**Kick-off: small collaborative robot arm for work cells**

Builders of work cells want a table-top, six-axis collaborative arm to load machines and handle small parts. They bolt it into their own cells beside people and resell the whole. We plan 1,000 arms a year.

**Work**
- Payload 3 kg, its centre at the tool flange, at the full reach of 622 mm (shoulder axis to tool axis).
- Every axis 180°/s. Travel at least ±150°, elbow ±130°.
- Repeatability ±0.05 mm.
- The arm holds its load when power fails or the stop button is pressed.

**Size and supply**
- At most 15 kg, so that one person can mount it.
- No link or joint over 100 mm in diameter, because it works between fixtures.
- Foot within a 150 mm circle, mating lead excluded.
- 48 V from our separate control box, about 200 W in usual work.

**Given interfaces**
- Cell plate: four M6 threads on a 110 mm circle, two 5 mm dowels on the same circle.
- Supply and bus: one M23 hybrid lead.
- Tool: ISO 9409-1-50-4-M6, and an eight-pin M12 socket giving 24 V, 1 A.
- The first customers' gripper has a 20 mm wide key and two M5 screws 24 mm apart.

**Surroundings**
- IP66, 5 to 40 °C, no cable outside that could snag.
- ISO 10218-1 and ISO/TS 15066 apply.
- A cell builder's technician must be able to replace a failed drive on site within half a day, with hand tools.

**Cost**
Factory cost should stay under €3,800, control box excluded.

**Means**
We are an ordinary robot maker: CNC machining, assembly and test in house. Outside we can call on moulders, foundries of every kind, forges, sheet-metal and extrusion firms, coaters, grinders, board assemblers and the catalogue trade.

# The design

**1. What each axis has to hold**

The payload alone puts 3 × 9.81 × 0.622 = 18 N m on the shoulder. With the arm's own links I estimate 55 N m there and 24 N m at the elbow. At wrist 1 the flange stands at most √(102² + 100²) = 143 mm from the axis, so the payload gives 4.2 N m. A speed of 180°/s is 30 rpm.

**2. Three lengths that add up to the reach**

Upper arm 280, forearm 240 and wrist offset 102 mm make 622 mm.
- Motors in the foot with belts would lighten the arm, but belts would have to cross several joints and wind up with their travel.
- An in-line wrist needs special joints.
- An offset wrist repeats one T-shaped joint three times, so it wins on cost.

**3. Two joint sizes**

Strain wave gears give 100:1 in one coaxial stage without backlash. Planetary gears would need two or more stages and preloading.

| | Base, shoulder, elbow | Wrists |
|---|---|---|
| Gear size | 20 | 14 |
| Average / peak limit | 64 / 107 N m | 12 / 36 N m |
| Motor at 3,000 rpm | 0.85 N m | 0.25 N m |
| Output at an assumed 70 % efficiency | 60 N m | 17.5 N m |
| Brake at the output | 120 N m | 30 N m |
| Barrel | 88 mm | 77 mm |

- A size 25 gear is about 85 mm across. With the same room and walls its barrel would be 103 mm, over the limit.
- Large drives throughout would add about 0.57 kg of bought parts to each wrist, or 1.7 kg in all, and break the mass limit.
- Two sizes mean 3,000 of each a year, which serves the cost target.

**4. A cable path through a turning gear**

Each drive is built round a hollow tube, 12 mm inside in the large joints and 8 mm in the small. From the output come flange, crossed roller bearing, gear, motor, brake, encoders and boards. Outside cables would snag, and slip rings cost more and wear.

Rubber bushes grip the harness at both ends of the tube, so only the length between them twists. In a wrist that is about 95 mm. Wires 2 mm off centre, turned 175°, need 0.2 mm more length and have 0.5 mm of slack. Two narrow supply plugs pass the small tube one after the other.

The tube also turns the output's code ring at the rear, where one 19-bit reader sees both motor and output. One count is 2.5 arc seconds, or 0.0075 mm at 622 mm.

**5. A drive that comes out with its gear closed**

The drive is one bench-built unit. Twelve flutes in its bearing plate and motor sleeve let a driver reach the screws that hold the output flange to the neighbouring link. The lugs between them take the housing screws from the cap's end.

With 2,650 N a screw and friction of 0.15, a large joint holds:
- housing, sixteen M3 on a 70 circle: 223 N m
- circular spline, sixteen M3 on 62: 197 N m
- output flange, twelve M3 on 76: 181 N m
- gear hub, eight M5 on 24, at 12,400 N each: 179 N m

The gear's peak is 107 N m. I estimate 148 N m for a brake stop at full reach, and 174 with a strong brake. Both exceed that peak, so the gear's momentary limit, and how many such stops it allows, must be settled with its maker. Over 174 N m the output flange and gear hub have only 4 and 3 % to spare on an assumed friction: their hold isn't shown until the dowels' share is worked out.

The pilots that centre the wave generator have only 0.01 mm of play, to keep its runout under 0.02 mm. They are turned and gauged.

**6. Housings and arms**

The housings are A356-T6 gravity die castings, 6 mm thick round the bore.
- Milling from solid wastes most of the block.
- Pressure die casting needs a dearer tool than 3,000 a year repays, and trapped gas hinders the T6 treatment.

The outside has 6 mm blends, and the seats are machined. The elbow is cast over a sand core, because its hollow turns a right angle.

The arm tubes are turned 6061-T6 with 4 mm walls. Each has an inner flange, screwed through its open end. That leaves no way to reach a second inner flange, so the upper arm's far end is bonded on a coupling with eight radial M3 and a pin, under a TPU band. The forearm is bonded and pinned on the elbow.

**7. Water at every seam**

- Six joints: an X-ring in the housing runs on the output flange's hard-anodised rim.
- Six caps: a silicone ring is squeezed from 3.6 to 3 mm. Pegs on the cap stop it there.
- Foot: a plate on a rubber gasket.
- Tool head: a translucent ring is both seal and status light.
- Faces between links take sealant.

**8. Foot and tool**

The M6 bolts sit in pockets scooped from the foot's cone, so the casting stays 128 mm across. The M23 socket faces the rear, 36 mm above the cell plate. The tool head carries the ISO face, the M12 socket and two buttons. A separate adapter takes the first gripper, so the standard face stays free for others.

**9. Power, stopping and heat**

The bridges, drive logic and brakes have separate 48 V rails, and the stop button opens all three. The spring-applied brakes then close whatever the firmware does. Each motor bridge sheds heat through a gap pad, an aluminium block, the encoder flange, brass posts and the motor sleeve into the housing.

**Making**

- Gravity die cast, then machined and powder coated: foot, housings, elbow.
- Turned, then drilled or milled: flanges, spacers, plates, sleeves, arm tubes, coupling, collar, tool head, adapter. Their holes run mostly along the axis.
- Turned, track-hardened and ground: 42CrMo4 rotor shafts.
- Laser-cut flat: foot plate, gasket, encoder flanges, anchor plates.
- Moulded: ABS caps with 1° draft and 2.4 mm walls, silicone rings, rubber bushes, band.
- Sawn: heat blocks.
- Stainless tube with turned ends: output tubes.
- From the board assembler: circuit boards.
- Bought: gears, bearings, motors, brakes, encoders, seals, connectors, screws.

**Assembly and service**

1. Build, grease, run in and calibrate six drives. Draw each drive's harness section through its tube.
2. Build the upper arm, with the seventh harness section inside, and the forearm aside, where their bonds can cure.
3. Screw each drive's output flange to its neighbour: foot, base housing, elbow, two wrist housings and tool collar. Fit the boards in foot and tool head, and close both.
4. From the foot outward, slide housing over drive, screw it, fit the control board, plug encoder and thermistor, then fit the power board.
5. Run the arm, close the caps, fit the adapter, set the zeros and run in under load.

To change a drive, take off the caps and boards at both ends of its leads, undo the housing screws, draw the links apart and undo the flange screws. The base drive also needs the foot unbolted and its plate off, and the last wrist drive needs the tool head off.

**Check against the brief**

- Payload at reach: met on average torque by estimate, 55 against 64 N m. With the wrist turned out, the flange stands 663 mm from the shoulder axis, which adds about 1 N m. The shoulder gear works above its nominal 52 N m, which costs life; how much has to be worked out before release.
- Reach: met, 622 mm.
- Speed: to be tested. The ratio gives 3,000 / 100 = 30 rpm, but the shoulder motor's margin of 60 over 56 N m is thin: the gear must reach 66 % efficiency, also at 5 °C, or the shoulder needs a stronger motor.
- Travel: met, ±175° against ±150°, elbow ±150° against ±130°. The controller alone sets these limits; there are no hard stops.
- Repeatability: to be tested.
- Holding without power: met for the load at rest, 120 against 56 N m at the shoulder, but missed for the stop itself. A brake stop at full reach takes the base bearing past its allowed moment for an instant. Before release the joint needs a stronger bearing, sized for a stop with a strong brake; that may cost diameter, up to the 100 mm allowed, and mass to be saved elsewhere. The bearing's size, the barrel round it and that saving have still to be worked out.
- Mass: estimated at 15 kg, with no margin, before the stronger bearing; to be weighed.
- Links and joints: met, 88 mm in diameter at most, against 100; to be checked again with the stronger bearing.
- Foot: met, 131 mm over the earth screw, against 150.
- Supply: 48 V met; 200 W to be tested. Lifting at full reach and speed takes 55 × 3.14 / 0.7 = 247 W, so 200 W holds only for mixed work.
- Cell plate, M23, ISO flange, M12 and gripper interfaces: met, with four M6 bolts and two 5 mm dowel holes on 110 mm, the 50-4-M6 face, eight pins, and a 20 mm slot with two M5 24 mm apart. Tool supply: 1.5 A by design, shared with the ring's lamps, to be tested hot.
- No outside cable: met.
- IP66 and temperature: to be tested.
- ISO 10218-1 and ISO/TS 15066: missed. With the shoulder alone at full speed the payload moves at 3.14 × 0.622 = 1.95 m/s and strikes with 0.5 × 3 × 1.95² = 5.7 J, where a chest may take about 1.6 J; the other axes and the arm's own mass make the blow harder. Before release a safety-rated monitor of speed, force and travel must be added, with a second position reading on each axis that doesn't hang on the shared reader, to slow the arm where it can touch people, which costs cycle time. Its limits for each part of the body, and room in the drives for the second sensors, have still to be worked out. The model still lacks the stronger bearing, this monitor and its second readings.
- Drive change within half a day: to be tested.
- Cost: not costed, so €3,800 isn't shown; parts and work must be priced before release. Two joint sizes, castings and the shared encoder reader serve it; the stronger bearing, the safety monitor and its second readings add to it.

design.py (build123d, millimetres) builds the pieces and their assembly, and ends with product, the parts list, where each made piece names the folder of its shop programs. Its other words: bodies: what moves as one, the first standing still; joins: how the copies of a body hold; joints: a tree, each at 0 in the pose drawn; couples: gears, screws, belts and cables; cables: drawn only; order: each copy with the way it comes from, and how far; show: about six seconds of the product at work; stands: false if it is held, hung or bolted down; mounted: what a wall, door or bench holds; part_of: the larger machine; yearly: how many are made in a year; spec: the ratings, loads, sizes and flows of such a product; drives: what moves each axis; tools: tool points with their payload. Part 1 of 3:

FILE: design.py
"""Six-axis collaborative arm: 3 kg payload, 622 mm reach, 15 kg. Three large and three small strain wave joints."""

import math
from types import SimpleNamespace

from build123d import *


# ---------------------------------------------------------------- skeleton
SHOULDER_HEIGHT, UPPER_ARM, FOREARM, FLANGE_REACH = 140, 280, 240, 100
AXES = ("base", "shoulder", "elbow", "wrist 1", "wrist 2", "wrist 3")
LIMITS = (175, 175, 150, 175, 175, 175)  # each way from the middle of the range
POSE = (47, 57, -92.5, -30, -88, 0)  # from the middle of the range
BASE_YAW, BASE_MARK = 38, -135
PAYLOAD_KG, SPEED, RATIO = 3, 180, 100

# ---------------------------------------------------------------- fits and fasteners
FIT, PILOT, RUN = 0.02, 0.07, 0.1  # on the diameter
# The pilots that centre a rigid wave generator in its circular spline leave it under 0.02 of runout. They are fine turned and gauged, and the sleeve goes on warm.
CLOSE = 0.01
LEAD_IN, EDGE, SEAM = 0.3, 0.5, 0.5
RELIEF = 0.2  # a shoulder stands back so far, so that only the screwed face seats
PITCH = {2: 0.4, 2.5: 0.45, 3: 0.5, 4: 0.7, 5: 0.8, 6: 1}
TAP_DRILL = {2: 1.6, 2.5: 2.05, 3: 2.5, 4: 3.3, 5: 4.2, 6: 5}
CLEARANCE = {2: 2.4, 2.5: 2.9, 3: 3.4, 4: 4.5, 5: 5.5, 6: 6.6}
COUNTERBORE = {2: 4.2, 3: 6, 4: 8, 6: 11}
HEAD = {2: 3.8, 2.5: 4.5, 3: 5.5, 4: 7, 5: 8.5, 6: 10}  # ISO 4762
KEY = {2: 1.5, 2.5: 2, 3: 2.5, 4: 3, 5: 4, 6: 5}
CHIP_ROOM = 2  # pitches of drilled hole under a blind thread

# ---------------------------------------------------------------- sizes that all joints share
BLEND, CAP_RING_T, CAP_EDGE = 6, 3, 1.5
MARK_D, MARK_DEPTH, MARK_FROM_SEAM, BARREL_MARK, BRANCH_MARKS = 2.5, 1, 2.5, 180, (0, 90)  # zero marks
BARREL_MARK_Z = 5.5  # clear of the seal's groove
RECESS, FACE_SCREWS, FACE_START = 2, 8, 22.5  # joint face
DOWEL_D, DOWEL_L, DOWEL_DEPTH = 3, 8, 4
POCKET_DEPTH, WINDOW_D, WINDOW_RISE = 12, 22, 8  # cable way through the branch
FLANGE_M, FLANGE_SCREW_L, FLANGE_RIM, FLANGE_THREAD, MOUTH_Z, MOUTH_PLAY = 3, 12, 4.5, 6.7, 8.2, 0.4
CORD, GLAND, GROOVE_Z, GROOVE_W = 1.78, 1.6, 1.7, 2  # X-ring of AS568's 0 series, squeezed by a tenth
BEARING_RECESS, TUBE_WALL, TUBE_STEP, HUB_DOWEL_DEPTH = 1, 1, 0.4, 4.5
HUB_DOWEL_HOLE = DOWEL_D + RUN  # in inner ring and flexspline: their pilots centre them, the screws drive, and the two dowels catch an overload
SPLINE_M, SPIGOT = 3, 2
SEAL_LIP, PLATE_PILOT, CLIP_W, CLIP_DEPTH, CLIP_LIP = 0.8, 3.5, 0.7, 0.5, 1  # bearing plate
CLIP_WALL, CLIP_GAP = 1.3, 1.5  # ring on the rotor shaft
FLUTES, FLUTE_R, LUG_DOWEL_L, LUG_DOWEL_DEPTH = 12, 3, 10, 3.5  # the flutes let the flange screws and their driver by
QUARTERS = (0, 90, 180, 270)  # the holes in the lugs between the flutes repeat; the first quarter has the dowel, each other one a sleeve screw
SLEEVE_M, SLEEVE_SCREW_L, SINK = 2, 6, 0.1
SLEEVE_FLANGE, SLEEVE_WALL, REAR_WALL, END_TURNS, WASHER_T, BEARING_LIP = 2, 2, 4, 4, 0.7, 1
LEAD_ANGLE, LEAD_NOTCH, LEAD_NOTCH_DEPTH = 240, 8, 4.5  # way out for the motor's leads
FLAT, TUBE_SEAL_W, WAVE_RECESS, SHAFT_NOSE = 0.5, 3, 5, 1.5
BRAKE_H, EAR_T, EAR_D, BRAKE_HUB_Z, BRAKE_HUB_L, DISC_Z, DISC_T = 10.5, 1.5, 7, 5, 4.5, 7, 1.8  # above the sleeve
SHAFT_END, SHIM_T, CODE_D, CODE_T, CODE_GAP = 12.5, 0.3, 39, 1.5, 0.5  # above the sleeve
OUTPUT_CODE_D, CODE_SHOULDER, SET_M, SET_L, SET_Z, SET_ANGLE = 30, 18.5, 2, 3, 21.3, 30
CODE_BORE, CODE_BEARING_D, CODE_BEARING_W, CODE_FLANGE_D, CODE_FLANGE_T = 17, 23, 4, 24.5, 0.8  # bearing F6703
READER_T, READER_SCREW_R, READER_START, READER_ANGLE = 1.5, 22, 20, 85
ENCODER_T, WIRE_NOTCH, WIRE_NOTCH_R, FLAT_CABLE_NOTCH, FLAT_CABLE_R, TUBE_END = 3, 30, 20, 8, 23, 23
BRIDGE_R, BRIDGE_ASIDE, BLOCK_L, BLOCK_W, BLOCK_H, BLOCK_PLAY, PAD_T = 15.8, -3.6, 22, 8, 9, 0.5, 2  # heat block under the bridge
BLOCK_M, BLOCK_SCREW_L, BLOCK_PITCH, BLOCK_THREAD = 3, 8, 9, 6.3
POST_M, POSTS, POST_START, POST_L, STANDOFF_L = 2.5, 3, 60, 15, 5
BOARD_D, BOARD_T, BOARD_FLAT, BOARD_SLOT, WIRE_HOLE, TRUNK_HOLE, BUSH_HOLE, BUSH_SLOT = 61, 1.6, 21.5, 2.7, 15, 20, 10, 4
BUSH_NOSE, BUSH_COLLAR, BUSH_LIP, BUSH_KEY, BUSH_SLIT, BUSH_GRIP = 11, 12, 1, 7.5, 0.5, 0.3  # grips the harness at each end of an output tube
ANCHOR_D, ANCHOR_T, ANCHOR_CIRCLE, ANCHOR_M, ANCHOR_SCREW_L, ANCHOR_THREAD = 32, BOARD_T, 26, 2, 6, 5.2  # holds the bush on the output flange
CAP_M, CAP_SCREWS, CAP_START, CAP_SINK, CAP_THREAD = 2, 4, 45, 2.3, 4.5
CAP_WALL, CAP_ROOF, CAP_BOSS, CAP_DRAFT, RING_SQUEEZE, RING_LIP = 2.4, 2.4, 6.4, 1, 0.6, 1.5
PEG_W, PEG_T, PEG_ASIDE, PEG_HOLE = 2.4, 1.2, 12, 3  # the cap's stops

# Heights above the motor sleeve's rear face
SHIM_Z = BRAKE_HUB_Z + BRAKE_HUB_L
ENCODER_Z = EAR_T + POST_L
CODE_TOP = ENCODER_Z - READER_T - CODE_GAP
CONTROL_Z = ENCODER_Z + ENCODER_T + STANDOFF_L
POWER_Z = CONTROL_Z + BOARD_T + STANDOFF_L


def joint_size(**sizes):
    """A joint's sizes, with those that follow from them. Heights (_z) run from the seam toward the cap."""
    j = SimpleNamespace(**sizes)
    j.branch_d, j.flange_d, j.cap_circle, j.bore = j.d - 1, j.d - 6, j.d - 8, j.d - 12
    j.flange_circle, j.mouth, j.seal_groove = j.bore, j.flange_d + MOUTH_PLAY, j.flange_d - PILOT + 2 * GLAND
    j.rim_z = j.neck + j.rim
    j.bearing_z = j.flange_t - BEARING_RECESS
    j.hub_z = j.bearing_z + j.bearing_w
    j.spline_z = j.hub_z + j.cup_l
    j.plate_z = j.spline_z + j.spline_t
    j.sleeve_z = j.plate_z + j.plate_t
    j.web_z = j.sleeve_z + SLEEVE_FLANGE
    j.room_z = j.web_z + j.web_t
    j.seal_z = j.plate_z + SPIGOT + RELIEF + SEAL_LIP
    j.ball_z = j.seal_z + j.seal_w + RELIEF
    j.clip_z = j.ball_z + j.ball_w
    j.stator_z = j.clip_z + 2.3
    j.wall_z = j.stator_z + j.stack + END_TURNS + 0.5
    j.rear_z = j.wall_z + REAR_WALL
    j.wave_z = j.hub_z + j.hub_t + j.hub_m + 1.5
    j.shaft_z = j.wave_z + WAVE_RECESS - SHAFT_NOSE
    j.shaft_end_d, j.tube_end_d, j.ball_boss, j.brake_hex = j.journal - 1, j.tube_d - TUBE_STEP, j.ball_d + 4, j.journal + 3
    j.shaft_groove = j.shaft_end_d - 0.8
    j.boss_top = j.ball_w + WASHER_T + BEARING_LIP - REAR_WALL
    j.sleeve_d = j.stator_d + 2 * SLEEVE_WALL
    j.lug_circle, j.flute_root = (j.sleeve_d + j.bore) / 2, j.flange_circle / 2 - FLUTE_R
    j.housing_angles = [quarter + angle for quarter in QUARTERS for angle in j.lug_screws]
    j.sleeve_angles = [quarter + j.sleeve_start for quarter in QUARTERS[1:]]
    j.face_thread = j.arm_screw - ARM_FLANGE - RECESS + 1.2
    return j


ARM_WALL, ARM_FLANGE = 4, 3.5
# Rated and peak torque are the reducers' limits on average and on repeated peak torque; the controller keeps each axis within them.
LARGE = joint_size(
    name="Large", d=88, neck=63, branch=54, rim=50.5, cap_h=15.5, cap_screw=20,
    face_circle=65, face_m=4, arm_screw=12, flange_screws=12, pocket_d=54, flange_t=6, boss_d=36, boss_h=3, tube_d=14, tube_seal_d=26,
    inner_d=50, outer_d=70, bearing_w=12, gear_bore=16,  # crossed roller bearing
    gear=20, cup_d=50.4, cup_l=21.5, hub_d=33, hub_t=3.5, hub_circle=24, hub_screws=8, hub_m=5, hub_screw=25, dowel_circle=28, hub_dowel=20, wave_hub=30,
    spline_d=70, spline_t=7.5, spline_pilot=54, spline_spigot=3, spline_circle=62, spline_screws=16, spline_screw=40, spline_seat=2.8, spline_spot=6,  # the high-torque size 20's flange
    plate_t=6, flute_w=7, web_t=4.5, housing_m=3, housing_screw=12, lug_screws=(8.5, 38.5, 51.5, 81.5), lug_dowel=16, sleeve_start=17,  # between the heads of the spline's screws
    stator_d=60, stator_bore=38, stack=20, journal=20, rotor_seat=23, shaft_bore=15, ball="6804", ball_d=32, ball_w=7, preload=150, seal_d=26, seal_w=4,
    brake_d=50, post_r=28, x_ring="042", motor_nm=0.85, brake_nm=1.2, rated=64, peak=107)
SMALL = joint_size(
    name="Small", d=77, neck=52, branch=50, rim=44.5, cap_h=11.5, cap_screw=16,
    face_circle=56, face_m=3, arm_screw=10, flange_screws=6, pocket_d=46, flange_t=5, boss_d=30, boss_h=2, tube_d=10, tube_seal_d=20,
    inner_d=33, outer_d=55, bearing_w=11, gear_bore=11,  # crossed roller bearing
    gear=14, cup_d=35, cup_l=17.5, hub_d=25, hub_t=2.5, hub_circle=18, hub_screws=6, hub_m=4, hub_screw=20, dowel_circle=20, hub_dowel=18, wave_hub=24,
    spline_d=50, spline_t=6, spline_pilot=38, spline_spigot=2, spline_circle=44, spline_screws=8, spline_screw=35, spline_seat=5, spline_spot=7,
    plate_t=5, flute_w=9, web_t=3, housing_m=2.5, housing_screw=10, lug_screws=(15, 75), lug_dowel=45, sleeve_start=45,
    stator_d=50, stator_bore=30, stack=8, journal=15, rotor_seat=17, shaft_bore=11, ball="6802", ball_d=24, ball_w=5, preload=80, seal_d=21, seal_w=3,
    brake_d=40, post_r=23, x_ring="040", motor_nm=0.25, brake_nm=0.3, rated=12, peak=36)
SIZES = (LARGE, LARGE, LARGE, SMALL, SMALL, SMALL)
TRUNK_JOINTS = 2  # base and shoulder are fed through their tubes, and pass on the whole arm's current

# ---------------------------------------------------------------- foot
BASE_D, BASE_H, BASE_RIM, BASE_NECK, RIM_BLEND, NECK_BLEND = 128, SHOULDER_HEIGHT - LARGE.neck, 16, 66, 12, 25
BOLT_M, BOLTS, BOLT_CIRCLE, BOLT_START, BOLT_SEAT, BOLT_L, POCKET_R, POCKET_FLARE = 6, 4, 110, 45, 18, 30, 8.5, 35
BOLT_WASHER = 6.4, 12, 1.6  # ISO 7089
BOLT_HEAD_Z = BOLT_SEAT + BOLT_WASHER[2]
BASE_DOWEL_D, BASE_DOWEL_DEPTH, BASE_DOWEL_START = 5, 8, 90
ARCH_W, ARCH_H, EARTH_M, EARTH_ANGLE, EARTH_Z, EARTH_THREAD, EARTH_SPOT = 12, 14, 4, 20, 7, 7.5, 9
WELL_D, WELL_H, ROOM_D, ROOM_TOP_D, ROOM_H, BASE_BORE = 85, 22, 70, 66, 62, 44
FOOT_BOARD_D, FOOT_POST_R, FOOT_POST_THREAD = 64, 26, 6.5  # the foot board hangs under the room's ceiling
COVER_D, COVER_T, COVER_M, COVER_SCREWS, COVER_CIRCLE, COVER_START, COVER_THREAD = 84, 3, 3, 4, 76, 45, 7
GASKET_T, GASKET_SQUEEZE = 1, 0.15
INLET_M, INLET_PITCH, INLET_L, INLET_SPOT, INLET_R, INLET_Z, INLET_ANGLE = 20, 1.5, 15, 28, 50, 36, 90  # M23 socket in the rear of the foot

# ---------------------------------------------------------------- arms
UPPER_TUBE_L, FOREARM_TUBE_L = UPPER_ARM - 2 * LARGE.branch, FOREARM - LARGE.branch - SMALL.branch
BAND_W, BAND_T = 14, 1.2
BAND_M, BAND_SCREWS, BAND_SCREW_L, BAND_SCREW_Z, BAND_SINK, BAND_THREAD, BAND_STRETCH = 3, 8, 8, 8.5, 0.2, 6.5, 0.8
COUPLING_SEAT, COUPLING_L, COUPLING_BORE, COUPLING_PIN_ANGLE = 3, 34, 74, 10
BEND_R = LARGE.branch
ELBOW_WALL, ELBOW_FLANGE, ELBOW_END, SPIGOT_L, SPIGOT_WALL, BOND, PIN_D, PIN_SINK = 4.5, 14, 5, 16, 4.5, 0.1, 4, 0.2
UPPER_BORE, FOREARM_BORE = LARGE.branch_d - 2 * ARM_WALL, SMALL.branch_d - 2 * ARM_WALL
BAND_SEAT = LARGE.branch_d - 2 * BAND_T

# ---------------------------------------------------------------- tool head
COLLAR_H, HEAD_D, LIGHT_W, HEAD_SHOULDER = 11, 76, 3, 27
HEAD_H = FLANGE_REACH - SMALL.neck - COLLAR_H
HEAD_M, HEAD_SCREWS, HEAD_CIRCLE, HEAD_SEAT, HEAD_THREAD = 3, 8, 68, 19, 5.8
HEAD_WASHER_D, HEAD_WASHER_T, HEAD_DOWEL_CIRCLE, HEAD_DOWEL_ANGLE = 5.7, 1, 66.5, 282
COLLAR_BORE, COLLAR_FLOOR, HEAD_PILOT, HEAD_LIP, HEAD_BORE, HEAD_ROOM = 34, 8, 60, 2, 57, 23
LIGHT_SEAT, LIGHT_SLOT, LIGHT_SLOT_TOP, LIGHT_SQUEEZE = 73, 6, 2.5, 0.6
TOOL_D, TOOL_CIRCLE, TOOL_M, TOOL_SCREWS, TOOL_START, TOOL_RECESS, TOOL_DOWEL = 63, 50, 6, 4, 45, 31.5, 6  # ISO 9409-1-50-4-M6
TOOL_RECESS_DEPTH, TOOL_THREAD, TOOL_DOWEL_DEPTH = 6, 8.5, 7
BUTTON_Z, PORT_SEAT_R, PORT_END_R, BUTTON_D, BUTTON_ANGLES = 14, 35, 19, 12, (90, 180)
BUTTON_M, BUTTON_PITCH, PORT_PLAY = 10, 0.75, 0.5
SOCKET_M, SOCKET_PITCH, SOCKET_L, SOCKET_HEX, SOCKET_H, SOCKET_SPOT, SOCKET_R, SOCKET_Z = 16, 1.5, 10, 18, 4, 21, 36.5, 14.5  # under the head
MATING_M, MATING_PITCH, MATING_DEPTH, INSERT_D, INSERT_KEY, CONTACT_CIRCLE, CONTACT_D = 12, 1, 8, 8, 1.4, 5.5, 0.9  # M12, A-coded, IEC 61076-2-101
ADAPTER_H, ADAPTER_SLOT, ADAPTER_SLOT_DEPTH, ADAPTER_M, ADAPTER_PITCH, ADAPTER_SEAT = 14, 20, 2, 5, 24, 5
ADAPTER_SPIGOT, TOOL_BOARD_D, TOOL_POST_R, TOOL_POST_START = 3, 55, 20, 35
TOOL_BOARD_Z = COLLAR_FLOOR + STANDOFF_L

# ---------------------------------------------------------------- plugs and wires
PLUGS = dict(twin=(9, 8, 2), power=(13, 8, 2), motor=(17, 8, 2), trunk=(21, 8, 2), pair=(5.8, 5.5, 4.3), data=(8.3, 5.5, 4.3), bus=(10.8, 5.5, 4.3), tool=(15.8, 5.5, 4.3),
             flat=(9, 6, 2), sensor=(4, 5, 2.9))  # width, depth, height
POLE_CONTACTS = dict(twin=1, power=2, trunk=4)  # 2 apart; on every supply socket, +48 V is on the side of +y
TWIN_NOSE_W, TWIN_NOSE_L, TWIN_GRIP_W, TWIN_GRIP_L, TWIN_FLOOR = 4.4, 5, 7, 2, 0.3
STACK_L, STACK_W, STACK_R, STACK_ANGLE, STACK_HEADER_H, TOOL_LEADS = 15.3, 3.4, 23, 120, 1.5, 10
TRUNK_WIRE, POWER_WIRE, TAIL_WIRE, BUS_WIRE, MOTOR_WIRE, SIGNAL_WIRE, SENSOR_WIRE, FLAT_WIRE, BUNDLE_R = 2.6, 1.8, 1.3, 2.6, 1.5, 1, 0.6, 0.4, 2


def facing(angle, r, aside=0, inward=False):
    """Where a plug's mouth lies on a board; its wires leave along +x."""
    return Rot(0, 0, angle) * Pos(r, aside) * Rot(0, 0, 180 * inward)


MOUTH = BOARD_FLAT - 0.7
POWER_PLUGS = dict(tube_power=facing(97, 12, inward=True), tube_bus=facing(166, 11.5, inward=True), side_power=facing(0, MOUTH, 5), side_bus=facing(0, MOUTH, -8.6),
                   motor=facing(LEAD_ANGLE, MOUTH, BRIDGE_ASIDE), brake=facing(LEAD_ANGLE, MOUTH, 9.6))
TWINS = [Pos(0, 5.3 * side) for side in (1, -1)]  # on a power board the tube's supply has two narrow plugs, each with both poles
TRUNK_PLUGS = dict(POWER_PLUGS, side_power=facing(0, MOUTH, 6), side_bus=facing(0, MOUTH, -11.6))
FOOT_PLUGS = dict(inlet_power=facing(0, 9, -10), stop=facing(0, 13, 5), data=facing(0, 17, 15.5), **{name: Rot(0, 0, 180) * TRUNK_PLUGS[name] for name in ("side_power", "side_bus")})
SENSOR_PLUG = facing(LEAD_ANGLE, MOUTH, 12.5)
ENCODER_PLUG = facing(READER_ANGLE, 17.5)
STACK_PLUG = facing(STACK_ANGLE, STACK_R)
TOOL_PLUGS = dict(tube_power=facing(312, 9.5, inward=True), tube_bus=facing(232, 11.5, inward=True), tool=facing(0, PORT_END_R - 1, inward=True),
                  guide=facing(BUTTON_ANGLES[0], PORT_END_R - 1, inward=True), point=facing(BUTTON_ANGLES[1], PORT_END_R - 1, inward=True))

UP = (Align.CENTER, Align.CENTER, Align.MIN)
CUT = Mode.SUBTRACT


# ================================================================ features
def section(*corners):
    """A half section through the axis, from its corners (diameter, height)."""
    with BuildSketch(Plane.XZ) as sketch:
        Polygon(*[(d / 2, z) for d, z in corners], align=None)
    return sketch.sketch


def disc(d, z0, z1, mode=Mode.ADD):
    with Locations((0, 0, min(z0, z1))):
        Cylinder(d / 2, abs(z1 - z0), align=UP, mode=mode)


def bore(d, z0, z1):
    disc(d, z0, z1, CUT)


def tapped(m, z, depth):
    """A blind thread from height z, downward if depth is positive, with chip room under it."""
    bore(m, z, z - depth)
    bore(TAP_DRILL[m], z, z - depth - math.copysign(CHIP_ROOM * PITCH[m], depth))


def rims(builder, *places):
    """The round edges about the axis at these (diameter, height)."""
    return [e for e in builder.edges().filter_by(GeomType.CIRCLE)
            if any(abs(2 * e.radius - d) < 0.001 and (e.arc_center - Vector(0, 0, z)).length < 0.001 for d, z in places)]


def ring_of(d, count, start=0):
    """Places on a bolt circle."""
    return [Rot(0, 0, start + 360 * k / count) * Pos(d / 2, 0) for k in range(count)]


def radial(angle, r, z):
    """A place whose z points away from the axis."""
    return Rot(0, 0, angle) * Pos(r, 0, z) * Rot(0, 90, 0)


def face_ring(j):
    return ring_of(j.face_circle, FACE_SCREWS, FACE_START)


def face_dowel(j):
    return Pos(j.face_circle / 2, 0)


def post_ring(j):
    return ring_of(2 * j.post_r, POSTS, POST_START)


def flange_ring(j):
    return ring_of(j.flange_circle, j.flange_screws)


def lugs(j, *angles):
    return [facing(angle, j.lug_circle / 2) for angle in angles]


def spline_ring(j):
    return ring_of(j.spline_circle, j.spline_screws)


def hub_ring(j):
    return ring_of(j.hub_circle, j.hub_screws)


def hub_dowels(j):
    return ring_of(j.dowel_circle, 2, 180 / j.hub_screws)


def anchor_face(j):
    """The boss of an output flange: z points out of it, and y lies between two hub screws."""
    return Pos(0, 0, -RECESS - j.boss_h) * Rot(0, 0, 90 - 180 / j.hub_screws) * FLIP


def cap_ring_of(j):
    return ring_of(j.cap_circle, CAP_SCREWS, CAP_START)


def peg_ring(j):
    """On both sides of each cap screw, inside the seal."""
    return [place for side in (-1, 1) for place in ring_of(j.bore + PEG_HOLE + 0.2, CAP_SCREWS, CAP_START + side * PEG_ASIDE)]


def branch_face(j):
    """The end of a housing's branch: z points out of it, x toward the housing's output."""
    return Pos(j.branch, 0, j.neck) * Rot(0, 90, 0)


READER_RING = ring_of(2 * READER_SCREW_R, 2, READER_START)
BRIDGE, BLOCK_HOLES = facing(LEAD_ANGLE, BRIDGE_R, BRIDGE_ASIDE), ring_of(BLOCK_PITCH, 2, 90)
ANCHOR_RING = ring_of(ANCHOR_CIRCLE, 2, 90)
BOLT_RING = ring_of(BOLT_CIRCLE, BOLTS, BOLT_START)
FOOT_POSTS = ring_of(2 * FOOT_POST_R, POSTS)
BASE_DOWELS = ring_of(BOLT_CIRCLE, 2, BASE_DOWEL_START)
COVER_RING = ring_of(COVER_CIRCLE, COVER_SCREWS, COVER_START)
HEAD_RING = ring_of(HEAD_CIRCLE, HEAD_SCREWS, FACE_START)
HEAD_DOWEL = facing(HEAD_DOWEL_ANGLE, HEAD_DOWEL_CIRCLE / 2)
TOOL_RING = ring_of(TOOL_CIRCLE, TOOL_SCREWS, TOOL_START)
TOOL_POSTS = ring_of(2 * TOOL_POST_R, POSTS, TOOL_POST_START)
ADAPTER_HOLES = ring_of(ADAPTER_PITCH, 2)
BAND_ANGLES = [360 * k / BAND_SCREWS for k in range(BAND_SCREWS)]
EARTH_SEAT = radial(EARTH_ANGLE, BASE_D / 2 - 0.5, EARTH_Z)
INLET_SEAT = radial(INLET_ANGLE, INLET_R, INLET_Z)
ELBOW_SPIGOT = Pos(BEND_R, 0, -BEND_R) * Rot(0, 90, 0)
ELBOW_MARK, COLLAR_MARK = radial(0, LARGE.d / 2 + 0.3, -MARK_FROM_SEAM), radial(BARREL_MARK, SMALL.d / 2, MARK_FROM_SEAM)
COUPLING_PIN = radial(COUPLING_PIN_ANGLE, BAND_SEAT / 2, BAND_SCREW_Z)
SPIGOT_PIN = radial(180, SMALL.branch_d / 2, SPIGOT_L / 2)  # in the crook of the elbow
FLIP = Rot(180, 0, 0)
CEILING = Pos(0, 0, ROOM_H) * Rot(0, 0, INLET_ANGLE) * FLIP  # of the room in the foot: z points down, x toward the inlet
TUBE_TO_COUPLING, TUBE_TO_SPIGOT = Pos(0, 0, UPPER_TUBE_L) * FLIP, Pos(0, 0, FOREARM_TUBE_L) * Rot(0, 180, 0)


def joint_face(j):
    """What every driven link shows to its drive, at z = 0: a pilot recess with its lead-in, a ring of threads and a tight dowel hole."""
    bore(j.flange_d, 0, -RECESS)
    with Locations((0, 0, -LEAD_IN)):
        Cone(j.flange_d / 2, j.flange_d / 2 + LEAD_IN, LEAD_IN, align=UP, mode=CUT)
    with Locations(flange_ring(j)):
        tapped(FLANGE_M, -RECESS, FLANGE_THREAD)
    with Locations(face_dowel(j)):
        bore(DOWEL_D - FIT, -RECESS, -RECESS - DOWEL_DEPTH - 1)


def face_holes(j, seat, top):
    """The holes of an arm's flange, which is screwed to a branch."""
    with Locations(face_ring(j)):
        bore(CLEARANCE[j.face_m], -RECESS, seat)
        if top > seat:
            bore(COUNTERBORE[j.face_m], seat, top)


def notch(angle, r, width, corner=4):
    """A U-shaped notch that begins at radius r and runs out through the rim."""
    with BuildSketch() as sketch:
        with Locations(Rot(0, 0, angle) * Pos(r + BASE_D / 4, 0)):
            RectangleRounded(BASE_D / 2, width, min(width / 2 - 0.01, corner))
    return sketch.sketch


def flutes(j, height):
    for k in range(FLUTES):
        extrude(notch(360 * k / FLUTES, j.flute_root, j.flute_w, FLUTE_R), height, mode=CUT)


def countersunk(m, depth, sink=SINK):
    """For an ISO 10642 screw, downward from z = 0. The cone runs on above the face, and clears a wall beside it."""
    hole, rim, above = CLEARANCE[m] / 2, 1.12 * m + sink, 1
    bore(2 * hole, 0, -depth)
    with Locations((0, 0, hole - rim)):
        Cone(hole, rim + above, rim + above - hole, align=UP, mode=CUT)


def hexagon(across, z):
    with BuildSketch(Plane.XY.offset(z)) as sketch:
        RegularPolygon(across / 2, 6, major_radius=False)
    return sketch.sketch


# ================================================================ joint: made pieces
def housing_skin(j, stock=0):
    """The T of barrel and branch, with stock on its three ends."""
    with BuildPart() as skin:
        with Locations(Rot(0, 0, 180)):
            disc(j.d, SEAM - stock, j.rim_z + stock)
        with BuildSketch(Plane.YZ):
            with Locations((0, j.neck)):
                Circle(j.branch_d / 2)
        extrude(amount=j.branch + stock)
        fillet([e for e in skin.edges() if e.geom_type not in (GeomType.CIRCLE, GeomType.LINE)], BLEND)
    return skin.part


def housing(j):
    with BuildPart() as part:
        add(housing_skin(j))
        chamfer([e for e in part.edges().filter_by(GeomType.CIRCLE) if e.radius > j.d / 4 and e.arc_center.Z < j.rim_z - 1], LEAD_IN)
        # mouth with the seal's groove, gear room, the web that the drive is screwed to, and motor room
        revolve(section((0, SEAM), (j.mouth, SEAM), (j.mouth, MOUTH_Z), (j.bore, MOUTH_Z), (j.bore, j.web_z), (j.sleeve_d, j.web_z), (j.sleeve_d, j.room_z),
                        (j.bore, j.room_z), (j.bore, j.rim_z), (0, j.rim_z)), Axis.Z, mode=CUT)
        bore(j.seal_groove, GROOVE_Z, GROOVE_Z + GROOVE_W)
        chamfer(rims(part, (j.mouth, SEAM), (j.bore, MOUTH_Z), (j.sleeve_d, j.web_z), (j.bore, j.rim_z)), LEAD_IN)
        with Locations(lugs(j, *j.housing_angles)):
            bore(CLEARANCE[j.housing_m], j.web_z, j.room_z)
        with Locations(lugs(j, j.lug_dowel)):
            bore(DOWEL_D + FIT, j.web_z, j.room_z)
        with Locations(cap_ring_of(j)):
            tapped(CAP_M, j.rim_z, CAP_THREAD)
        with Locations(branch_face(j)):
            # the branch takes either the next drive or, on an inner ring of threads, an arm's tube
            joint_face(j)
            with Locations(face_ring(j)):
                tapped(j.face_m, -RECESS, j.face_thread)
            bore(j.pocket_d, 0, -POCKET_DEPTH)
            with Locations((-WINDOW_RISE, 0)):
                bore(WINDOW_D, 0, -j.branch / 2)
        with Locations(housing_marks(j)):
            bore(MARK_D, 1, -MARK_DEPTH)
    return part.part


def housing_marks(j):
    """The barrel's mark meets the driven link's first in the middle of the range, and its second where shoulder and wrist 1 count from."""
    return [radial(BARREL_MARK, j.d / 2, BARREL_MARK_Z), *[branch_face(j) * radial(angle, j.branch_d / 2, -MARK_FROM_SEAM) for angle in BRANCH_MARKS]]


def cap(j):
    lean = 2 * j.cap_h * math.tan(math.radians(CAP_DRAFT))
    roof, inside = j.cap_h - CAP_ROOF, j.d - 2 * CAP_WALL
    with BuildPart() as part:
        revolve(section((0, j.cap_h), (j.d - lean, j.cap_h), (j.d, 0), (inside, 0), (inside - lean, roof), (0, roof)), Axis.Z)
        fillet(rims(part, (j.d - lean, j.cap_h)), CAP_EDGE)
        fillet(rims(part, (inside - lean, roof)), CAP_WALL / 4)
        with Locations(cap_ring_of(j)):
            # bosses that squeeze the ring all round each screw
            Cone(CAP_BOSS / 2 - lean / 4, CAP_BOSS / 2, roof + 0.2, align=UP)
            Cone(CLEARANCE[CAP_M] / 2 - 0.05, CLEARANCE[CAP_M] / 2 + 0.15, j.cap_h, align=UP, mode=CUT)
            with Locations((0, 0, j.cap_h - CAP_SINK)):
                Cone(COUNTERBORE[CAP_M] / 2, COUNTERBORE[CAP_M] / 2 + 0.05, CAP_SINK, align=UP, mode=CUT)
        # ribs, with pegs that land on the housing through the ring and set its squeeze
        with BuildSketch():
            with Locations([place * Pos(-PEG_W / 2, 0) for place in peg_ring(j)]):
                Rectangle(PEG_W + CAP_WALL / 2, PEG_T, align=(Align.MIN, Align.CENTER))
        extrude(amount=roof + 0.2, taper=-CAP_DRAFT)
        with BuildSketch():
            with Locations(peg_ring(j)):
                Rectangle(PEG_W, PEG_T)
        extrude(amount=-CAP_RING_T, taper=CAP_DRAFT)
    return part.part


def cap_ring(j):
    """The orange gasket, drawn free: the cap squeezes it by a sixth. It hugs the screws, and its lip centres it in the housing."""
    top, inside, lip = CAP_RING_T + RING_SQUEEZE, j.bore - 3, j.bore - 0.2
    with BuildPart() as part:
        revolve(section((inside, -RING_LIP), (lip, -RING_LIP), (lip, 0), (j.d, 0), (j.d, top), (inside, top)), Axis.Z)
        with Locations(cap_ring_of(j)):
            bore(CAP_M - 0.1, 0, top)
        with Locations(peg_ring(j)):
            bore(PEG_HOLE, 0, top)
    return part.part


def output_flange(j):
    """Joins the output bearing and the flexspline to the driven link. Its screws stand outside the gear, and the seal runs on its rim"""
    outside, step, boss, mouth = j.flange_d - PILOT, j.inner_d + 8, -RECESS - j.boss_h, j.tube_end_d + 2
    with BuildPart() as part:
        revolve(section((mouth, boss), (j.boss_d, boss), (j.boss_d, -RECESS), (outside, -RECESS), (outside, FLANGE_RIM), (step, FLANGE_RIM), (step, j.flange_t),
                        (j.inner_d, j.flange_t), (j.inner_d, j.bearing_z), (j.tube_end_d, j.bearing_z), (j.tube_end_d, -RECESS), (mouth, -RECESS)), Axis.Z)
        chamfer(rims(part, (outside, -RECESS), (j.inner_d, j.flange_t), (j.boss_d, boss), (mouth, boss)), LEAD_IN)
        chamfer(rims(part, (outside, FLANGE_RIM)), EDGE)
        with Locations(flange_ring(j)):
            bore(CLEARANCE[FLANGE_M], -RECESS, FLANGE_RIM)
        with Locations(face_dowel(j)):
            bore(DOWEL_D + FIT, -RECESS, FLANGE_RIM)
        with Locations(hub_ring(j)):
            bore(j.hub_m, boss, j.bearing_z)
        with Locations(hub_dowels(j)):
            bore(DOWEL_D - FIT, j.bearing_z, j.bearing_z - HUB_DOWEL_DEPTH - 1)
        with Locations([anchor_face(j) * place for place in ANCHOR_RING]):
            tapped(ANCHOR_M, 0, ANCHOR_THREAD)
    return part.part


def output_tube(j):
    """Shields the harness from the rotor, and carries the output's code ring to the rear"""
    inside, foot, tip = j.tube_d - 2 * TUBE_WALL, j.tube_end_d - 2 * FIT, j.tube_end_d - FIT
    seat_l, step, top = j.bearing_z + RECESS, j.rear_z + SHAFT_END - 0.5 - j.bearing_z, j.rear_z + TUBE_END - j.bearing_z
    with BuildPart() as part:
        revolve(section((inside, -seat_l), (foot, -seat_l), (foot, 0), (j.tube_d, 0), (j.tube_d, step), (tip, step), (tip, top), (inside, top)), Axis.Z)
        chamfer(rims(part, (foot, -seat_l), (tip, top)), LEAD_IN)
    return part.part


def gear_spacer(j):
    """Its bore centres the circular spline on the output bearing"""
    outside = j.spline_d - 0.4
    with BuildPart() as part:
        revolve(section((j.spline_pilot, 0), (outside, 0), (outside, j.cup_l), (j.spline_pilot, j.cup_l)), Axis.Z)
        chamfer(part.edges().filter_by(GeomType.CIRCLE), LEAD_IN)
        with Locations(spline_ring(j)):
            bore(CLEARANCE[SPLINE_M], 0, j.cup_l)
    return part.part


def bearing_plate(j):
    """Joins gear and motor into one drive, and has the lugs by which the housing holds it, the shaft seal and the fixed bearing"""
    pilot, outside, mouth, recess = j.stator_d - CLOSE, j.bore - 0.4, j.seal_d - 3, SPIGOT + RELIEF
    seal, ball, clip, web = j.seal_z - j.plate_z, j.ball_z - j.plate_z, j.clip_z - j.plate_z, j.plate_t + PLATE_PILOT
    top = clip + CLIP_W + CLIP_LIP
    with BuildPart() as part:
        revolve(section((mouth, recess), (j.spline_pilot, recess), (j.spline_pilot, 0), (outside, 0), (outside, j.plate_t), (pilot, j.plate_t), (pilot, web), (j.ball_boss, web),
                        (j.ball_boss, top), (j.ball_d, top), (j.ball_d, ball), (j.seal_d, ball), (j.seal_d, seal), (mouth, seal)), Axis.Z)
        bore(j.ball_d + 2 * CLIP_DEPTH, clip, clip + CLIP_W)
        chamfer(rims(part, (j.spline_pilot, 0), (pilot, web), (j.ball_d, top), (j.seal_d, ball)), LEAD_IN)
        flutes(j, j.plate_t)
        with Locations(spline_ring(j)):
            bore(CLEARANCE[SPLINE_M], 0, web)
            bore(j.spline_spot, j.spline_seat, web)
        for m, angles in ((j.housing_m, j.housing_angles), (SLEEVE_M, j.sleeve_angles), (DOWEL_D - FIT, [j.lug_dowel])):
            with Locations(lugs(j, *angles)):
                bore(m, 0, j.plate_t)
    return part.part


def motor_sleeve(j):
    """The motor's frame: stator seat, rear bearing, and the seat of brake and posts. Its foot centres the drive in the housing's web"""
    step, stop, wall, rear = (z - j.sleeve_z for z in (j.room_z, j.stator_z + j.stack, j.wall_z, j.rear_z))
    outside, foot, body, boss, mouth, top = j.bore - 0.4, j.sleeve_d - PILOT, j.sleeve_d - 0.6, j.ball_boss - FIT, j.ball_d - 4, rear + j.boss_top
    with BuildPart() as part:
        revolve(section((j.stator_d, 0), (outside, 0), (outside, SLEEVE_FLANGE), (foot, SLEEVE_FLANGE), (foot, step), (body, step + 1), (body, rear), (boss, rear), (boss, top), (mouth, top),
                        (mouth, top - BEARING_LIP), (j.ball_d, top - BEARING_LIP), (j.ball_d, wall), (j.stator_d - 1, wall), (j.stator_d - 1, stop), (j.stator_d, stop)), Axis.Z)
        chamfer(rims(part, (j.stator_d, 0), (j.ball_d, wall), (boss, top), (body, rear)), LEAD_IN)
        flutes(j, SLEEVE_FLANGE)
        with Locations(lugs(j, *j.housing_angles)):
            bore(CLEARANCE[j.housing_m], 0, SLEEVE_FLANGE)
        with Locations(lugs(j, j.lug_dowel)):
            bore(DOWEL_D + FIT, 0, SLEEVE_FLANGE)
        with Locations([Pos(0, 0, SLEEVE_FLANGE) * place for place in lugs(j, *j.sleeve_angles)]):
            countersunk(SLEEVE_M, SLEEVE_FLANGE)
        with Locations(post_ring(j)):
            bore(POST_M, wall, rear)
        extrude(Pos(0, 0, rear) * notch(LEAD_ANGLE, j.brake_d / 2 - 0.5, LEAD_NOTCH), -LEAD_NOTCH_DEPTH, mode=CUT)
    return part.part


def rotor_shaft(j, stock=0):
    """Hollow, with a flat at each end for the D-bores of wave generator (a light press) and brake hub, a groove for a retaining ring, and stock on the seats that are ground"""
    nose, end, journal, seat = (d + 2 * stock for d in (j.shaft_end_d + FIT / 2, j.shaft_end_d - FIT, j.journal + FIT / 2, j.rotor_seat - 2 * FIT))
    collar = j.rotor_seat + 3
    wave, front, rotor, rear, hub, top = (z - j.shaft_z for z in (j.plate_z, j.clip_z, j.stator_z, j.wall_z, j.rear_z + BRAKE_HUB_Z, j.rear_z + SHAFT_END))
    with BuildPart() as part:
        revolve(section((j.shaft_bore, 0), (nose, 0), (nose, wave), (journal, wave), (journal, front), (seat, front), (seat, rotor - 1), (collar, rotor - 1), (collar, rotor),
                        (seat, rotor), (seat, rear), (journal, rear), (journal, hub), (end, hub), (end, top), (j.shaft_bore, top)), Axis.Z)
        revolve(section((j.shaft_groove, SHAFT_NOSE - CLIP_W), (collar, SHAFT_NOSE - CLIP_W), (collar, SHAFT_NOSE), (j.shaft_groove, SHAFT_NOSE)), Axis.Z, mode=CUT)
        chamfer(rims(part, (nose, 0), (end, top), (journal, wave), (journal, hub), (seat, rear)), LEAD_IN + stock / 2)
        for z, length in ((0, wave), (hub, top - hub)):
            with Locations((j.shaft_end_d / 2 - FLAT, 0, z)):
                Box(2 * FLAT, j.journal, length, align=(Align.MIN, Align.CENTER, Align.MIN), mode=CUT)
    return part.part


def encoder_flange(j):
    """Carries the code ring's bearing, the reader and the heat block; its flat and notches let the wires by"""
    with BuildPart() as part:
        with BuildSketch():
            Circle(j.post_r + EAR_D / 2)
            Circle(CODE_BEARING_D / 2, mode=CUT)
            with Locations((READER_SCREW_R + 2, 0)):
                Rectangle(BOARD_D, BOARD_D, align=(Align.MIN, Align.CENTER), mode=CUT)
            with Locations(post_ring(j)):
                Circle(CLEARANCE[POST_M] / 2, mode=CUT)
            with Locations(READER_RING):
                Circle(CAP_M / 2, mode=CUT)
        extrude(amount=ENCODER_T)
        extrude(notch(LEAD_ANGLE, WIRE_NOTCH_R, WIRE_NOTCH), ENCODER_T, mode=CUT)
        extrude(notch(READER_ANGLE, CODE_D / 2, FLAT_CABLE_NOTCH), ENCODER_T, mode=CUT)
        with Locations([BRIDGE * place * FLIP for place in BLOCK_HOLES]):
            countersunk(BLOCK_M, ENCODER_T)
    return part.part


def make_heat_block():
    """Leads the bridge's heat through the encoder flange and the posts to the motor sleeve and the housing"""
    with BuildPart() as part:
        Box(BLOCK_W, BLOCK_L, BLOCK_H, align=UP)
        with Locations(BLOCK_HOLES):
            tapped(BLOCK_M, 0, -BLOCK_THREAD)
    return part.part


def drive_board(opening):
    """A round board for both joint sizes: its slots take either circle of posts, and its flats let the wires by"""
    with BuildPart() as part:
        with BuildSketch():
            Circle(BOARD_D / 2)
            add(opening, mode=CUT)
            with Locations(facing(0, BOARD_FLAT), facing(LEAD_ANGLE, BOARD_FLAT)):
                Rectangle(BOARD_D, BOARD_D, align=(Align.MIN, Align.CENTER), mode=CUT)
            with Locations(post_ring(SMALL)):
                SlotCenterPoint((BOARD_D / 8, 0), (0, 0), BOARD_SLOT, mode=CUT)
        extrude(amount=BOARD_T)
    return part.part


def make_power_board():
    """The tube's plugs pass through its hole."""
    with BuildSketch() as opening:
        Circle(WIRE_HOLE / 2)
    return drive_board(opening.sketch)


def make_trunk_board():
    """The power board of base and shoulder, with wider supply plugs."""
    with BuildSketch() as opening:
        SlotOverall(TRUNK_HOLE, WIRE_HOLE, rotation=LEAD_ANGLE + 90)
    return drive_board(opening.sketch)


def make_control_board():
    """Cut out round the heat block, notched for the encoder's flat cable, and slit, so that it comes off the harness sideways."""
    with BuildSketch() as opening:
        Circle(BUSH_HOLE / 2)
        add(notch(READER_ANGLE, FLAT_CABLE_R, FLAT_CABLE_NOTCH, 2))
        with Locations(facing(LEAD_ANGLE, 0)):
            Rectangle(BRIDGE_R, BUSH_SLOT, align=(Align.MIN, Align.CENTER))
        with Locations(BRIDGE * Pos(-BLOCK_W / 2 - BLOCK_PLAY, 0)):
            RectangleRounded(2 * BLOCK_W, BLOCK_L + 2 * BLOCK_PLAY, 1, align=(Align.MIN, Align.CENTER))
    return drive_board(opening.sketch)


def make_anchor_plate():
    """Holds the harness's bush on an output flange; the wires come in by its slot"""
    with BuildPart() as part:
        with BuildSketch():
            Circle(ANCHOR_D / 2)
            Circle(BUSH_HOLE / 2, mode=CUT)
            Rectangle(ANCHOR_D, BUSH_SLOT, align=(Align.MIN, Align.CENTER), mode=CUT)
            with Locations(ANCHOR_RING):
                Circle(CLEARANCE[ANCHOR_M] / 2, mode=CUT)
        extrude(amount=ANCHOR_T)
    return part.part


def bush(wire):
    """Drawn free. Each wire is laid in a tight hole of its own; the seat shuts the slits, and the key in the seat's slot takes the twist"""
    waist, top = BUSH_HOLE + BUSH_SLIT, BOARD_T + BUSH_LIP
    with BuildPart() as part:
        revolve(section((0, -BUSH_LIP), (BUSH_HOLE, -BUSH_LIP), (BUSH_NOSE, 0), (waist, 0), (waist, BOARD_T), (BUSH_COLLAR, BOARD_T), (BUSH_COLLAR, top), (0, top)), Axis.Z)
        Box(BUSH_KEY, BUSH_SLOT + BUSH_SLIT, top, align=(Align.MIN, Align.CENTER, Align.MIN))
        with BuildSketch(Plane.XY.offset(top)):
            for place, d in zip(ring_of(2 * BUNDLE_R, 3), (BUS_WIRE, wire, wire)):
                with Locations(place):
                    Circle((d - BUSH_GRIP) / 2)
                    Rectangle(BUSH_KEY, BUSH_SLIT, align=(Align.MIN, Align.CENTER))
        extrude(amount=-top - BUSH_LIP, mode=CUT)
    return part.part


def make_cable_bush():
    return bush(POWER_WIRE)


def make_trunk_bush():
    return bush(TRUNK_WIRE)


def make_large_housing():
    return housing(LARGE)


def make_small_housing():
    return housing(SMALL)


def make_large_cap():
    return cap(LARGE)


def make_small_cap():
    return cap(SMALL)


def make_large_cap_ring():
    return cap_ring(LARGE)


def make_small_cap_ring():
    return cap_ring(SMALL)


def make_large_output_flange():
    return output_flange(LARGE)


def make_small_output_flange():
    return output_flange(SMALL)


def make_large_output_tube():
    return output_tube(LARGE)


def make_small_output_tube():
    return output_tube(SMALL)


def make_large_gear_spacer():
    return gear_spacer(LARGE)


def make_small_gear_spacer():
    return gear_spacer(SMALL)


def make_large_bearing_plate():
    return bearing_plate(LARGE)


def make_small_bearing_plate():
    return bearing_plate(SMALL)


def make_large_motor_sleeve():
    return motor_sleeve(LARGE)


def make_small_motor_sleeve():
    return motor_sleeve(SMALL)


def make_large_rotor_shaft():
    return rotor_shaft(LARGE)


def make_small_rotor_shaft():
    return rotor_shaft(SMALL)


def make_large_encoder_flange():
    return encoder_flange(LARGE)


def make_small_encoder_flange():
    return encoder_flange(SMALL)


# ================================================================ foot and arms: made pieces
def bolt_pocket():
    """The V-shaped scoop round a bolt, seen from above."""
    flare, reach = math.radians(POCKET_FLARE), BASE_D / 4
    with BuildSketch() as sketch:
        Polygon((-POCKET_R / math.sin(flare), 0), *[(reach, side * (reach * math.tan(flare) + POCKET_R / math.cos(flare))) for side in (-1, 1)], align=None)
        fillet(sketch.vertices().sort_by(Axis.X)[0], POCKET_R)
    return sketch.sketch


def make_base():
    j = LARGE
    with BuildPart() as part:
        revolve(section((WELL_D, 0), (BASE_D, 0), (BASE_D, BASE_RIM), (j.d, BASE_NECK), (j.d, BASE_H), (BASE_BORE, BASE_H), (BASE_BORE, ROOM_H),
                        (ROOM_TOP_D, ROOM_H), (ROOM_D, WELL_H), (WELL_D, WELL_H)), Axis.Z)
        fillet(rims(part, (BASE_D, BASE_RIM)), RIM_BLEND)
        fillet(rims(part, (j.d, BASE_NECK)), NECK_BLEND)
        fillet(rims(part, (ROOM_TOP_D, ROOM_H)), 3)
        chamfer(rims(part, (BASE_D, 0), (WELL_D, 0)), EDGE)
        chamfer(rims(part, (j.d, BASE_H)), LEAD_IN)
        with Locations((0, 0, BASE_H)):
            joint_face(j)
        for place in BOLT_RING:
            extrude(Pos(0, 0, BOLT_SEAT) * place * bolt_pocket(), BASE_H, mode=CUT)
        with Locations(BOLT_RING):
            bore(CLEARANCE[BOLT_M], 0, BOLT_SEAT)
        with Locations(BASE_DOWELS):
            bore(BASE_DOWEL_D, 0, BASE_DOWEL_DEPTH)
        with Locations(COVER_RING):
            tapped(COVER_M, WELL_H, -COVER_THREAD)
        with Locations([CEILING * place for place in FOOT_POSTS]):
            tapped(POST_M, 0, FOOT_POST_THREAD)
        # the arch that drains the well
        with BuildSketch(Plane.YZ):
            SlotOverall(2 * ARCH_H, ARCH_W, rotation=90)
        extrude(amount=BASE_D, mode=CUT)
        with Locations(EARTH_SEAT):
            bore(EARTH_SPOT, 0, 1)
            tapped(EARTH_M, 0, EARTH_THREAD)
        with Locations(INLET_SEAT):
            bore(INLET_SPOT, 0, BASE_D / 2 - INLET_R)
            bore(INLET_M, 0, -INLET_R / 2)
        with Locations(radial(BASE_MARK, j.d / 2, BASE_H - MARK_FROM_SEAM)):
            bore(MARK_D, 1, -MARK_DEPTH)
    return part.part


def make_base_plate():
    """Closes the foot"""
    with BuildPart() as part:
        with BuildSketch():
            Circle(COVER_D / 2)
            with Locations(COVER_RING):
                Circle(CLEARANCE[COVER_M] / 2, mode=CUT)
        extrude(amount=COVER_T)
    return part.part

def make_base_gasket():
    """Drawn free"""
    with BuildPart() as part:
        with BuildSketch():
            Circle(COVER_D / 2)
            Circle(ROOM_TOP_D / 2, mode=CUT)
            with Locations(COVER_RING):
                Circle(CLEARANCE[COVER_M] / 2, mode=CUT)
        extrude(amount=GASKET_T)
    return part.part


def make_foot_board():
    """Joins the inlet's tails to the harness, and isolates the bus from the lead to the control box; its flat lets the harness by"""
    with BuildPart() as part:
        with BuildSketch():
            Circle(FOOT_BOARD_D / 2)
            with Locations(facing(180, BOARD_FLAT)):
                Rectangle(FOOT_BOARD_D, FOOT_BOARD_D, align=(Align.MIN, Align.CENTER), mode=CUT)
            with Locations(FOOT_POSTS):
                Circle(BOARD_SLOT / 2, mode=CUT)
        extrude(amount=BOARD_T)
    return part.part


def make_upper_arm_tube():
    j, step, end = LARGE, UPPER_TUBE_L - BAND_W, UPPER_TUBE_L - COUPLING_SEAT
    pilot = j.flange_d - PILOT
    with BuildPart() as part:
        revolve(section((j.pocket_d, -RECESS), (pilot, -RECESS), (pilot, RELIEF), (j.branch_d, RELIEF), (j.branch_d, step), (BAND_SEAT, step), (BAND_SEAT, end),
                        (UPPER_BORE, end), (UPPER_BORE, ARM_FLANGE), (j.pocket_d, ARM_FLANGE)), Axis.Z)
        chamfer(rims(part, (pilot, -RECESS), (j.branch_d, RELIEF), (j.pocket_d, -RECESS), (UPPER_BORE, end)), LEAD_IN)
        # inner flange, and the countersinks and the pin's hole under the band
        face_holes(j, ARM_FLANGE, ARM_FLANGE)
        with Locations(face_dowel(j)):
            bore(DOWEL_D + FIT, -RECESS, ARM_FLANGE)
        with Locations([TUBE_TO_COUPLING * radial(a, BAND_SEAT / 2, BAND_SCREW_Z) for a in BAND_ANGLES]):
            countersunk(BAND_M, ARM_WALL, BAND_SINK)
        with Locations(TUBE_TO_COUPLING * COUPLING_PIN):
            bore(DOWEL_D + FIT, 0, -ARM_WALL)
    return part.part


def make_coupling():
    """Screwed to the elbow housing's branch. The upper-arm tube is bonded on its long spigot, against its collar"""
    j = LARGE
    pilot, outside = j.flange_d - PILOT, UPPER_BORE - PILOT
    with BuildPart() as part:
        revolve(section((j.pocket_d, -RECESS), (pilot, -RECESS), (pilot, RELIEF), (BAND_SEAT, RELIEF), (BAND_SEAT, COUPLING_SEAT), (outside, COUPLING_SEAT), (outside, COUPLING_L),
                        (COUPLING_BORE, COUPLING_L), (COUPLING_BORE, BAND_W), (j.pocket_d, BAND_W)), Axis.Z)
        chamfer(rims(part, (pilot, -RECESS), (j.pocket_d, -RECESS)), LEAD_IN)
        chamfer(rims(part, (outside, COUPLING_L), (j.pocket_d, BAND_W)), EDGE)
        face_holes(j, ARM_FLANGE, BAND_W)
        with Locations(face_dowel(j)):
            bore(DOWEL_D + FIT, -RECESS, ARM_FLANGE)
        with Locations([radial(a, outside / 2, BAND_SCREW_Z) for a in BAND_ANGLES]):
            tapped(BAND_M, 0, BAND_THREAD)
        with Locations(COUPLING_PIN):
            bore(DOWEL_D - FIT, 0, -j.branch_d / 4)
    return part.part


def make_band():
    """The grey band, drawn free: it is stretched over the tube's screws, between two shoulders."""
    inside, outside, draft = BAND_SEAT - BAND_STRETCH, LARGE.branch_d, 0.25
    with BuildPart() as part:
        revolve(section((inside + draft, 0), (outside + draft, 0), (outside, BAND_W), (inside, BAND_W)), Axis.Z)
    return part.part


def bend(wall=0):
    """The elbow's quarter bend, narrowing from the large joint to the forearm."""
    steps = 8
    with BuildPart() as part:
        for k in range(steps + 1):
            share = k / steps
            turn, ease = math.radians(90 * share), share * share * (3 - 2 * share)
            centre = (BEND_R * (1 - math.cos(turn)), 0, -BEND_R * math.sin(turn))
            with BuildSketch(Plane(centre, x_dir=(math.cos(turn), 0, math.sin(turn)), z_dir=(math.sin(turn), 0, -math.cos(turn)))):
                Circle((LARGE.d + (SMALL.branch_d - LARGE.d) * ease) / 2 - wall)
        loft()
    return part.part


def elbow_room():
    """The hollow between the elbow's two flanges"""
    with BuildPart() as part:
        add(bend(ELBOW_WALL))
        split(bisect_by=Plane.XY.offset(-ELBOW_FLANGE), keep=Keep.BOTTOM)
        split(bisect_by=Plane.YZ.offset(BEND_R - ELBOW_END), keep=Keep.BOTTOM)
        fillet(part.faces().filter_by(GeomType.PLANE).edges(), 2)
    return part.part


def make_elbow():
    j, spigot = LARGE, FOREARM_BORE - BOND
    with BuildPart() as part:
        add(bend())
        with Locations(ELBOW_SPIGOT):
            # bonded and pinned in the forearm tube
            disc(spigot, 0, SPIGOT_L - EDGE)
            with Locations((0, 0, SPIGOT_L - EDGE)):
                Cone(spigot / 2, spigot / 2 - EDGE, EDGE, align=UP)
        add(elbow_room(), mode=CUT)
        bore(j.pocket_d, 0, -ELBOW_FLANGE - 1)
        with Locations(ELBOW_SPIGOT):
            bore(FOREARM_BORE - 2 * SPIGOT_WALL, -ELBOW_END - 1, SPIGOT_L)
            with Locations(SPIGOT_PIN):
                bore(PIN_D - FIT, 0, -SMALL.branch_d / 4)
        joint_face(j)
        with Locations(ELBOW_MARK):
            bore(MARK_D, 1, -MARK_DEPTH)
    return part.part


def make_forearm_tube():
    j = SMALL
    pilot = j.flange_d - PILOT
    with BuildPart() as part:
        revolve(section((j.pocket_d, -RECESS), (pilot, -RECESS), (pilot, RELIEF), (j.branch_d, RELIEF), (j.branch_d, FOREARM_TUBE_L), (FOREARM_BORE, FOREARM_TUBE_L),
                        (FOREARM_BORE, ARM_FLANGE), (j.pocket_d, ARM_FLANGE)), Axis.Z)
        chamfer(rims(part, (pilot, -RECESS), (j.branch_d, RELIEF), (j.branch_d, FOREARM_TUBE_L), (j.pocket_d, -RECESS), (FOREARM_BORE, FOREARM_TUBE_L)), LEAD_IN)
        # inner flange, and the cross pin that clocks and secures the elbow
        face_holes(j, ARM_FLANGE, ARM_FLANGE)
        with Locations(face_dowel(j)):
            bore(DOWEL_D + FIT, -RECESS, ARM_FLANGE)
        with Locations(TUBE_TO_SPIGOT * SPIGOT_PIN):
            bore(PIN_D + FIT, 0, -2 * ARM_WALL)
    return part.part


# ================================================================ tool head: made pieces
def make_collar():
    j = SMALL
    with BuildPart() as part:
        revolve(section((COLLAR_BORE, RECESS), (j.flange_d, RECESS), (j.flange_d, 0), (j.d, 0), (j.d, COLLAR_H / 2), (HEAD_D, COLLAR_H), (HEAD_PILOT, COLLAR_H),
                        (HEAD_PILOT, COLLAR_FLOOR), (COLLAR_BORE, COLLAR_FLOOR)), Axis.Z)
        chamfer(rims(part, (j.flange_d, 0), (j.d, 0), (HEAD_PILOT, COLLAR_H), (COLLAR_BORE, COLLAR_FLOOR)), LEAD_IN)
        # threads and dowel holes for the output flange, the board's standoffs and the head
        with Locations(flange_ring(j)):
            tapped(FLANGE_M, RECESS, -FLANGE_THREAD)
        with Locations(face_dowel(j)):
            bore(DOWEL_D - FIT, RECESS, COLLAR_FLOOR)
        with Locations(TOOL_POSTS):
            bore(POST_M, RECESS, COLLAR_FLOOR)
        with Locations(HEAD_RING):
            tapped(HEAD_M, COLLAR_H, HEAD_THREAD)
        with Locations(HEAD_DOWEL):
            bore(DOWEL_D - FIT, COLLAR_H, COLLAR_H - DOWEL_DEPTH - 1)
        with Locations(COLLAR_MARK):
            bore(MARK_D, 1, -MARK_DEPTH)
    return part.part


def make_light_ring():
    """Translucent, and the seal between collar and head; drawn free."""
    inside, top = LIGHT_SEAT - 0.4, LIGHT_W + LIGHT_SQUEEZE
    with BuildPart() as part:
        revolve(section((inside, 0), (HEAD_D, 0), (HEAD_D, top), (inside, top)), Axis.Z)
    return part.part


def make_tool_head():
    pilot, boss = HEAD_PILOT - PILOT, TOOL_D - FIT
    with BuildPart() as part:
        revolve(section((0, HEAD_ROOM), (HEAD_BORE, HEAD_ROOM), (HEAD_BORE, -HEAD_LIP), (pilot, -HEAD_LIP), (pilot, 0), (LIGHT_SEAT, 0), (LIGHT_SEAT, LIGHT_W), (HEAD_D, LIGHT_W),
                        (HEAD_D, HEAD_SHOULDER), (boss, HEAD_SHOULDER), (boss, HEAD_H), (TOOL_RECESS, HEAD_H), (TOOL_RECESS, HEAD_H - TOOL_RECESS_DEPTH), (0, HEAD_H - TOOL_RECESS_DEPTH)), Axis.Z)
        chamfer(rims(part, (HEAD_D, HEAD_SHOULDER), (boss, HEAD_H), (TOOL_RECESS, HEAD_H)), EDGE)
        chamfer(rims(part, (pilot, -HEAD_LIP)), LEAD_IN)
        with Locations(HEAD_RING):
            bore(CLEARANCE[HEAD_M], 0, HEAD_SEAT)
            bore(COUNTERBORE[HEAD_M], HEAD_SEAT, HEAD_H)
        with Locations(TOOL_RING):
            tapped(TOOL_M, HEAD_H, TOOL_THREAD)
        with Locations((TOOL_CIRCLE / 2, 0)):
            bore(TOOL_DOWEL, HEAD_H, HEAD_H - TOOL_DOWEL_DEPTH)
        # the dowel that clocks the tool flange to the axis, and slots that let the lamps shine into the ring
        with Locations(HEAD_DOWEL):
            bore(DOWEL_D + FIT, 0, DOWEL_L - DOWEL_DEPTH + 1)
        with Locations([Pos(0, 0, -HEAD_LIP) * place for place in ring_of(HEAD_CIRCLE, HEAD_SCREWS)]):
            Box(HEAD_D - HEAD_BORE, LIGHT_SLOT, HEAD_LIP + LIGHT_SLOT_TOP, align=UP, mode=CUT)
        for port in PORTS:
            with Locations(radial(port.angle, port.r, port.z)):
                bore(port.spot, 0, HEAD_D / 2 - port.r)
                bore(port.m, 0, port.end - port.r)
    return part.part
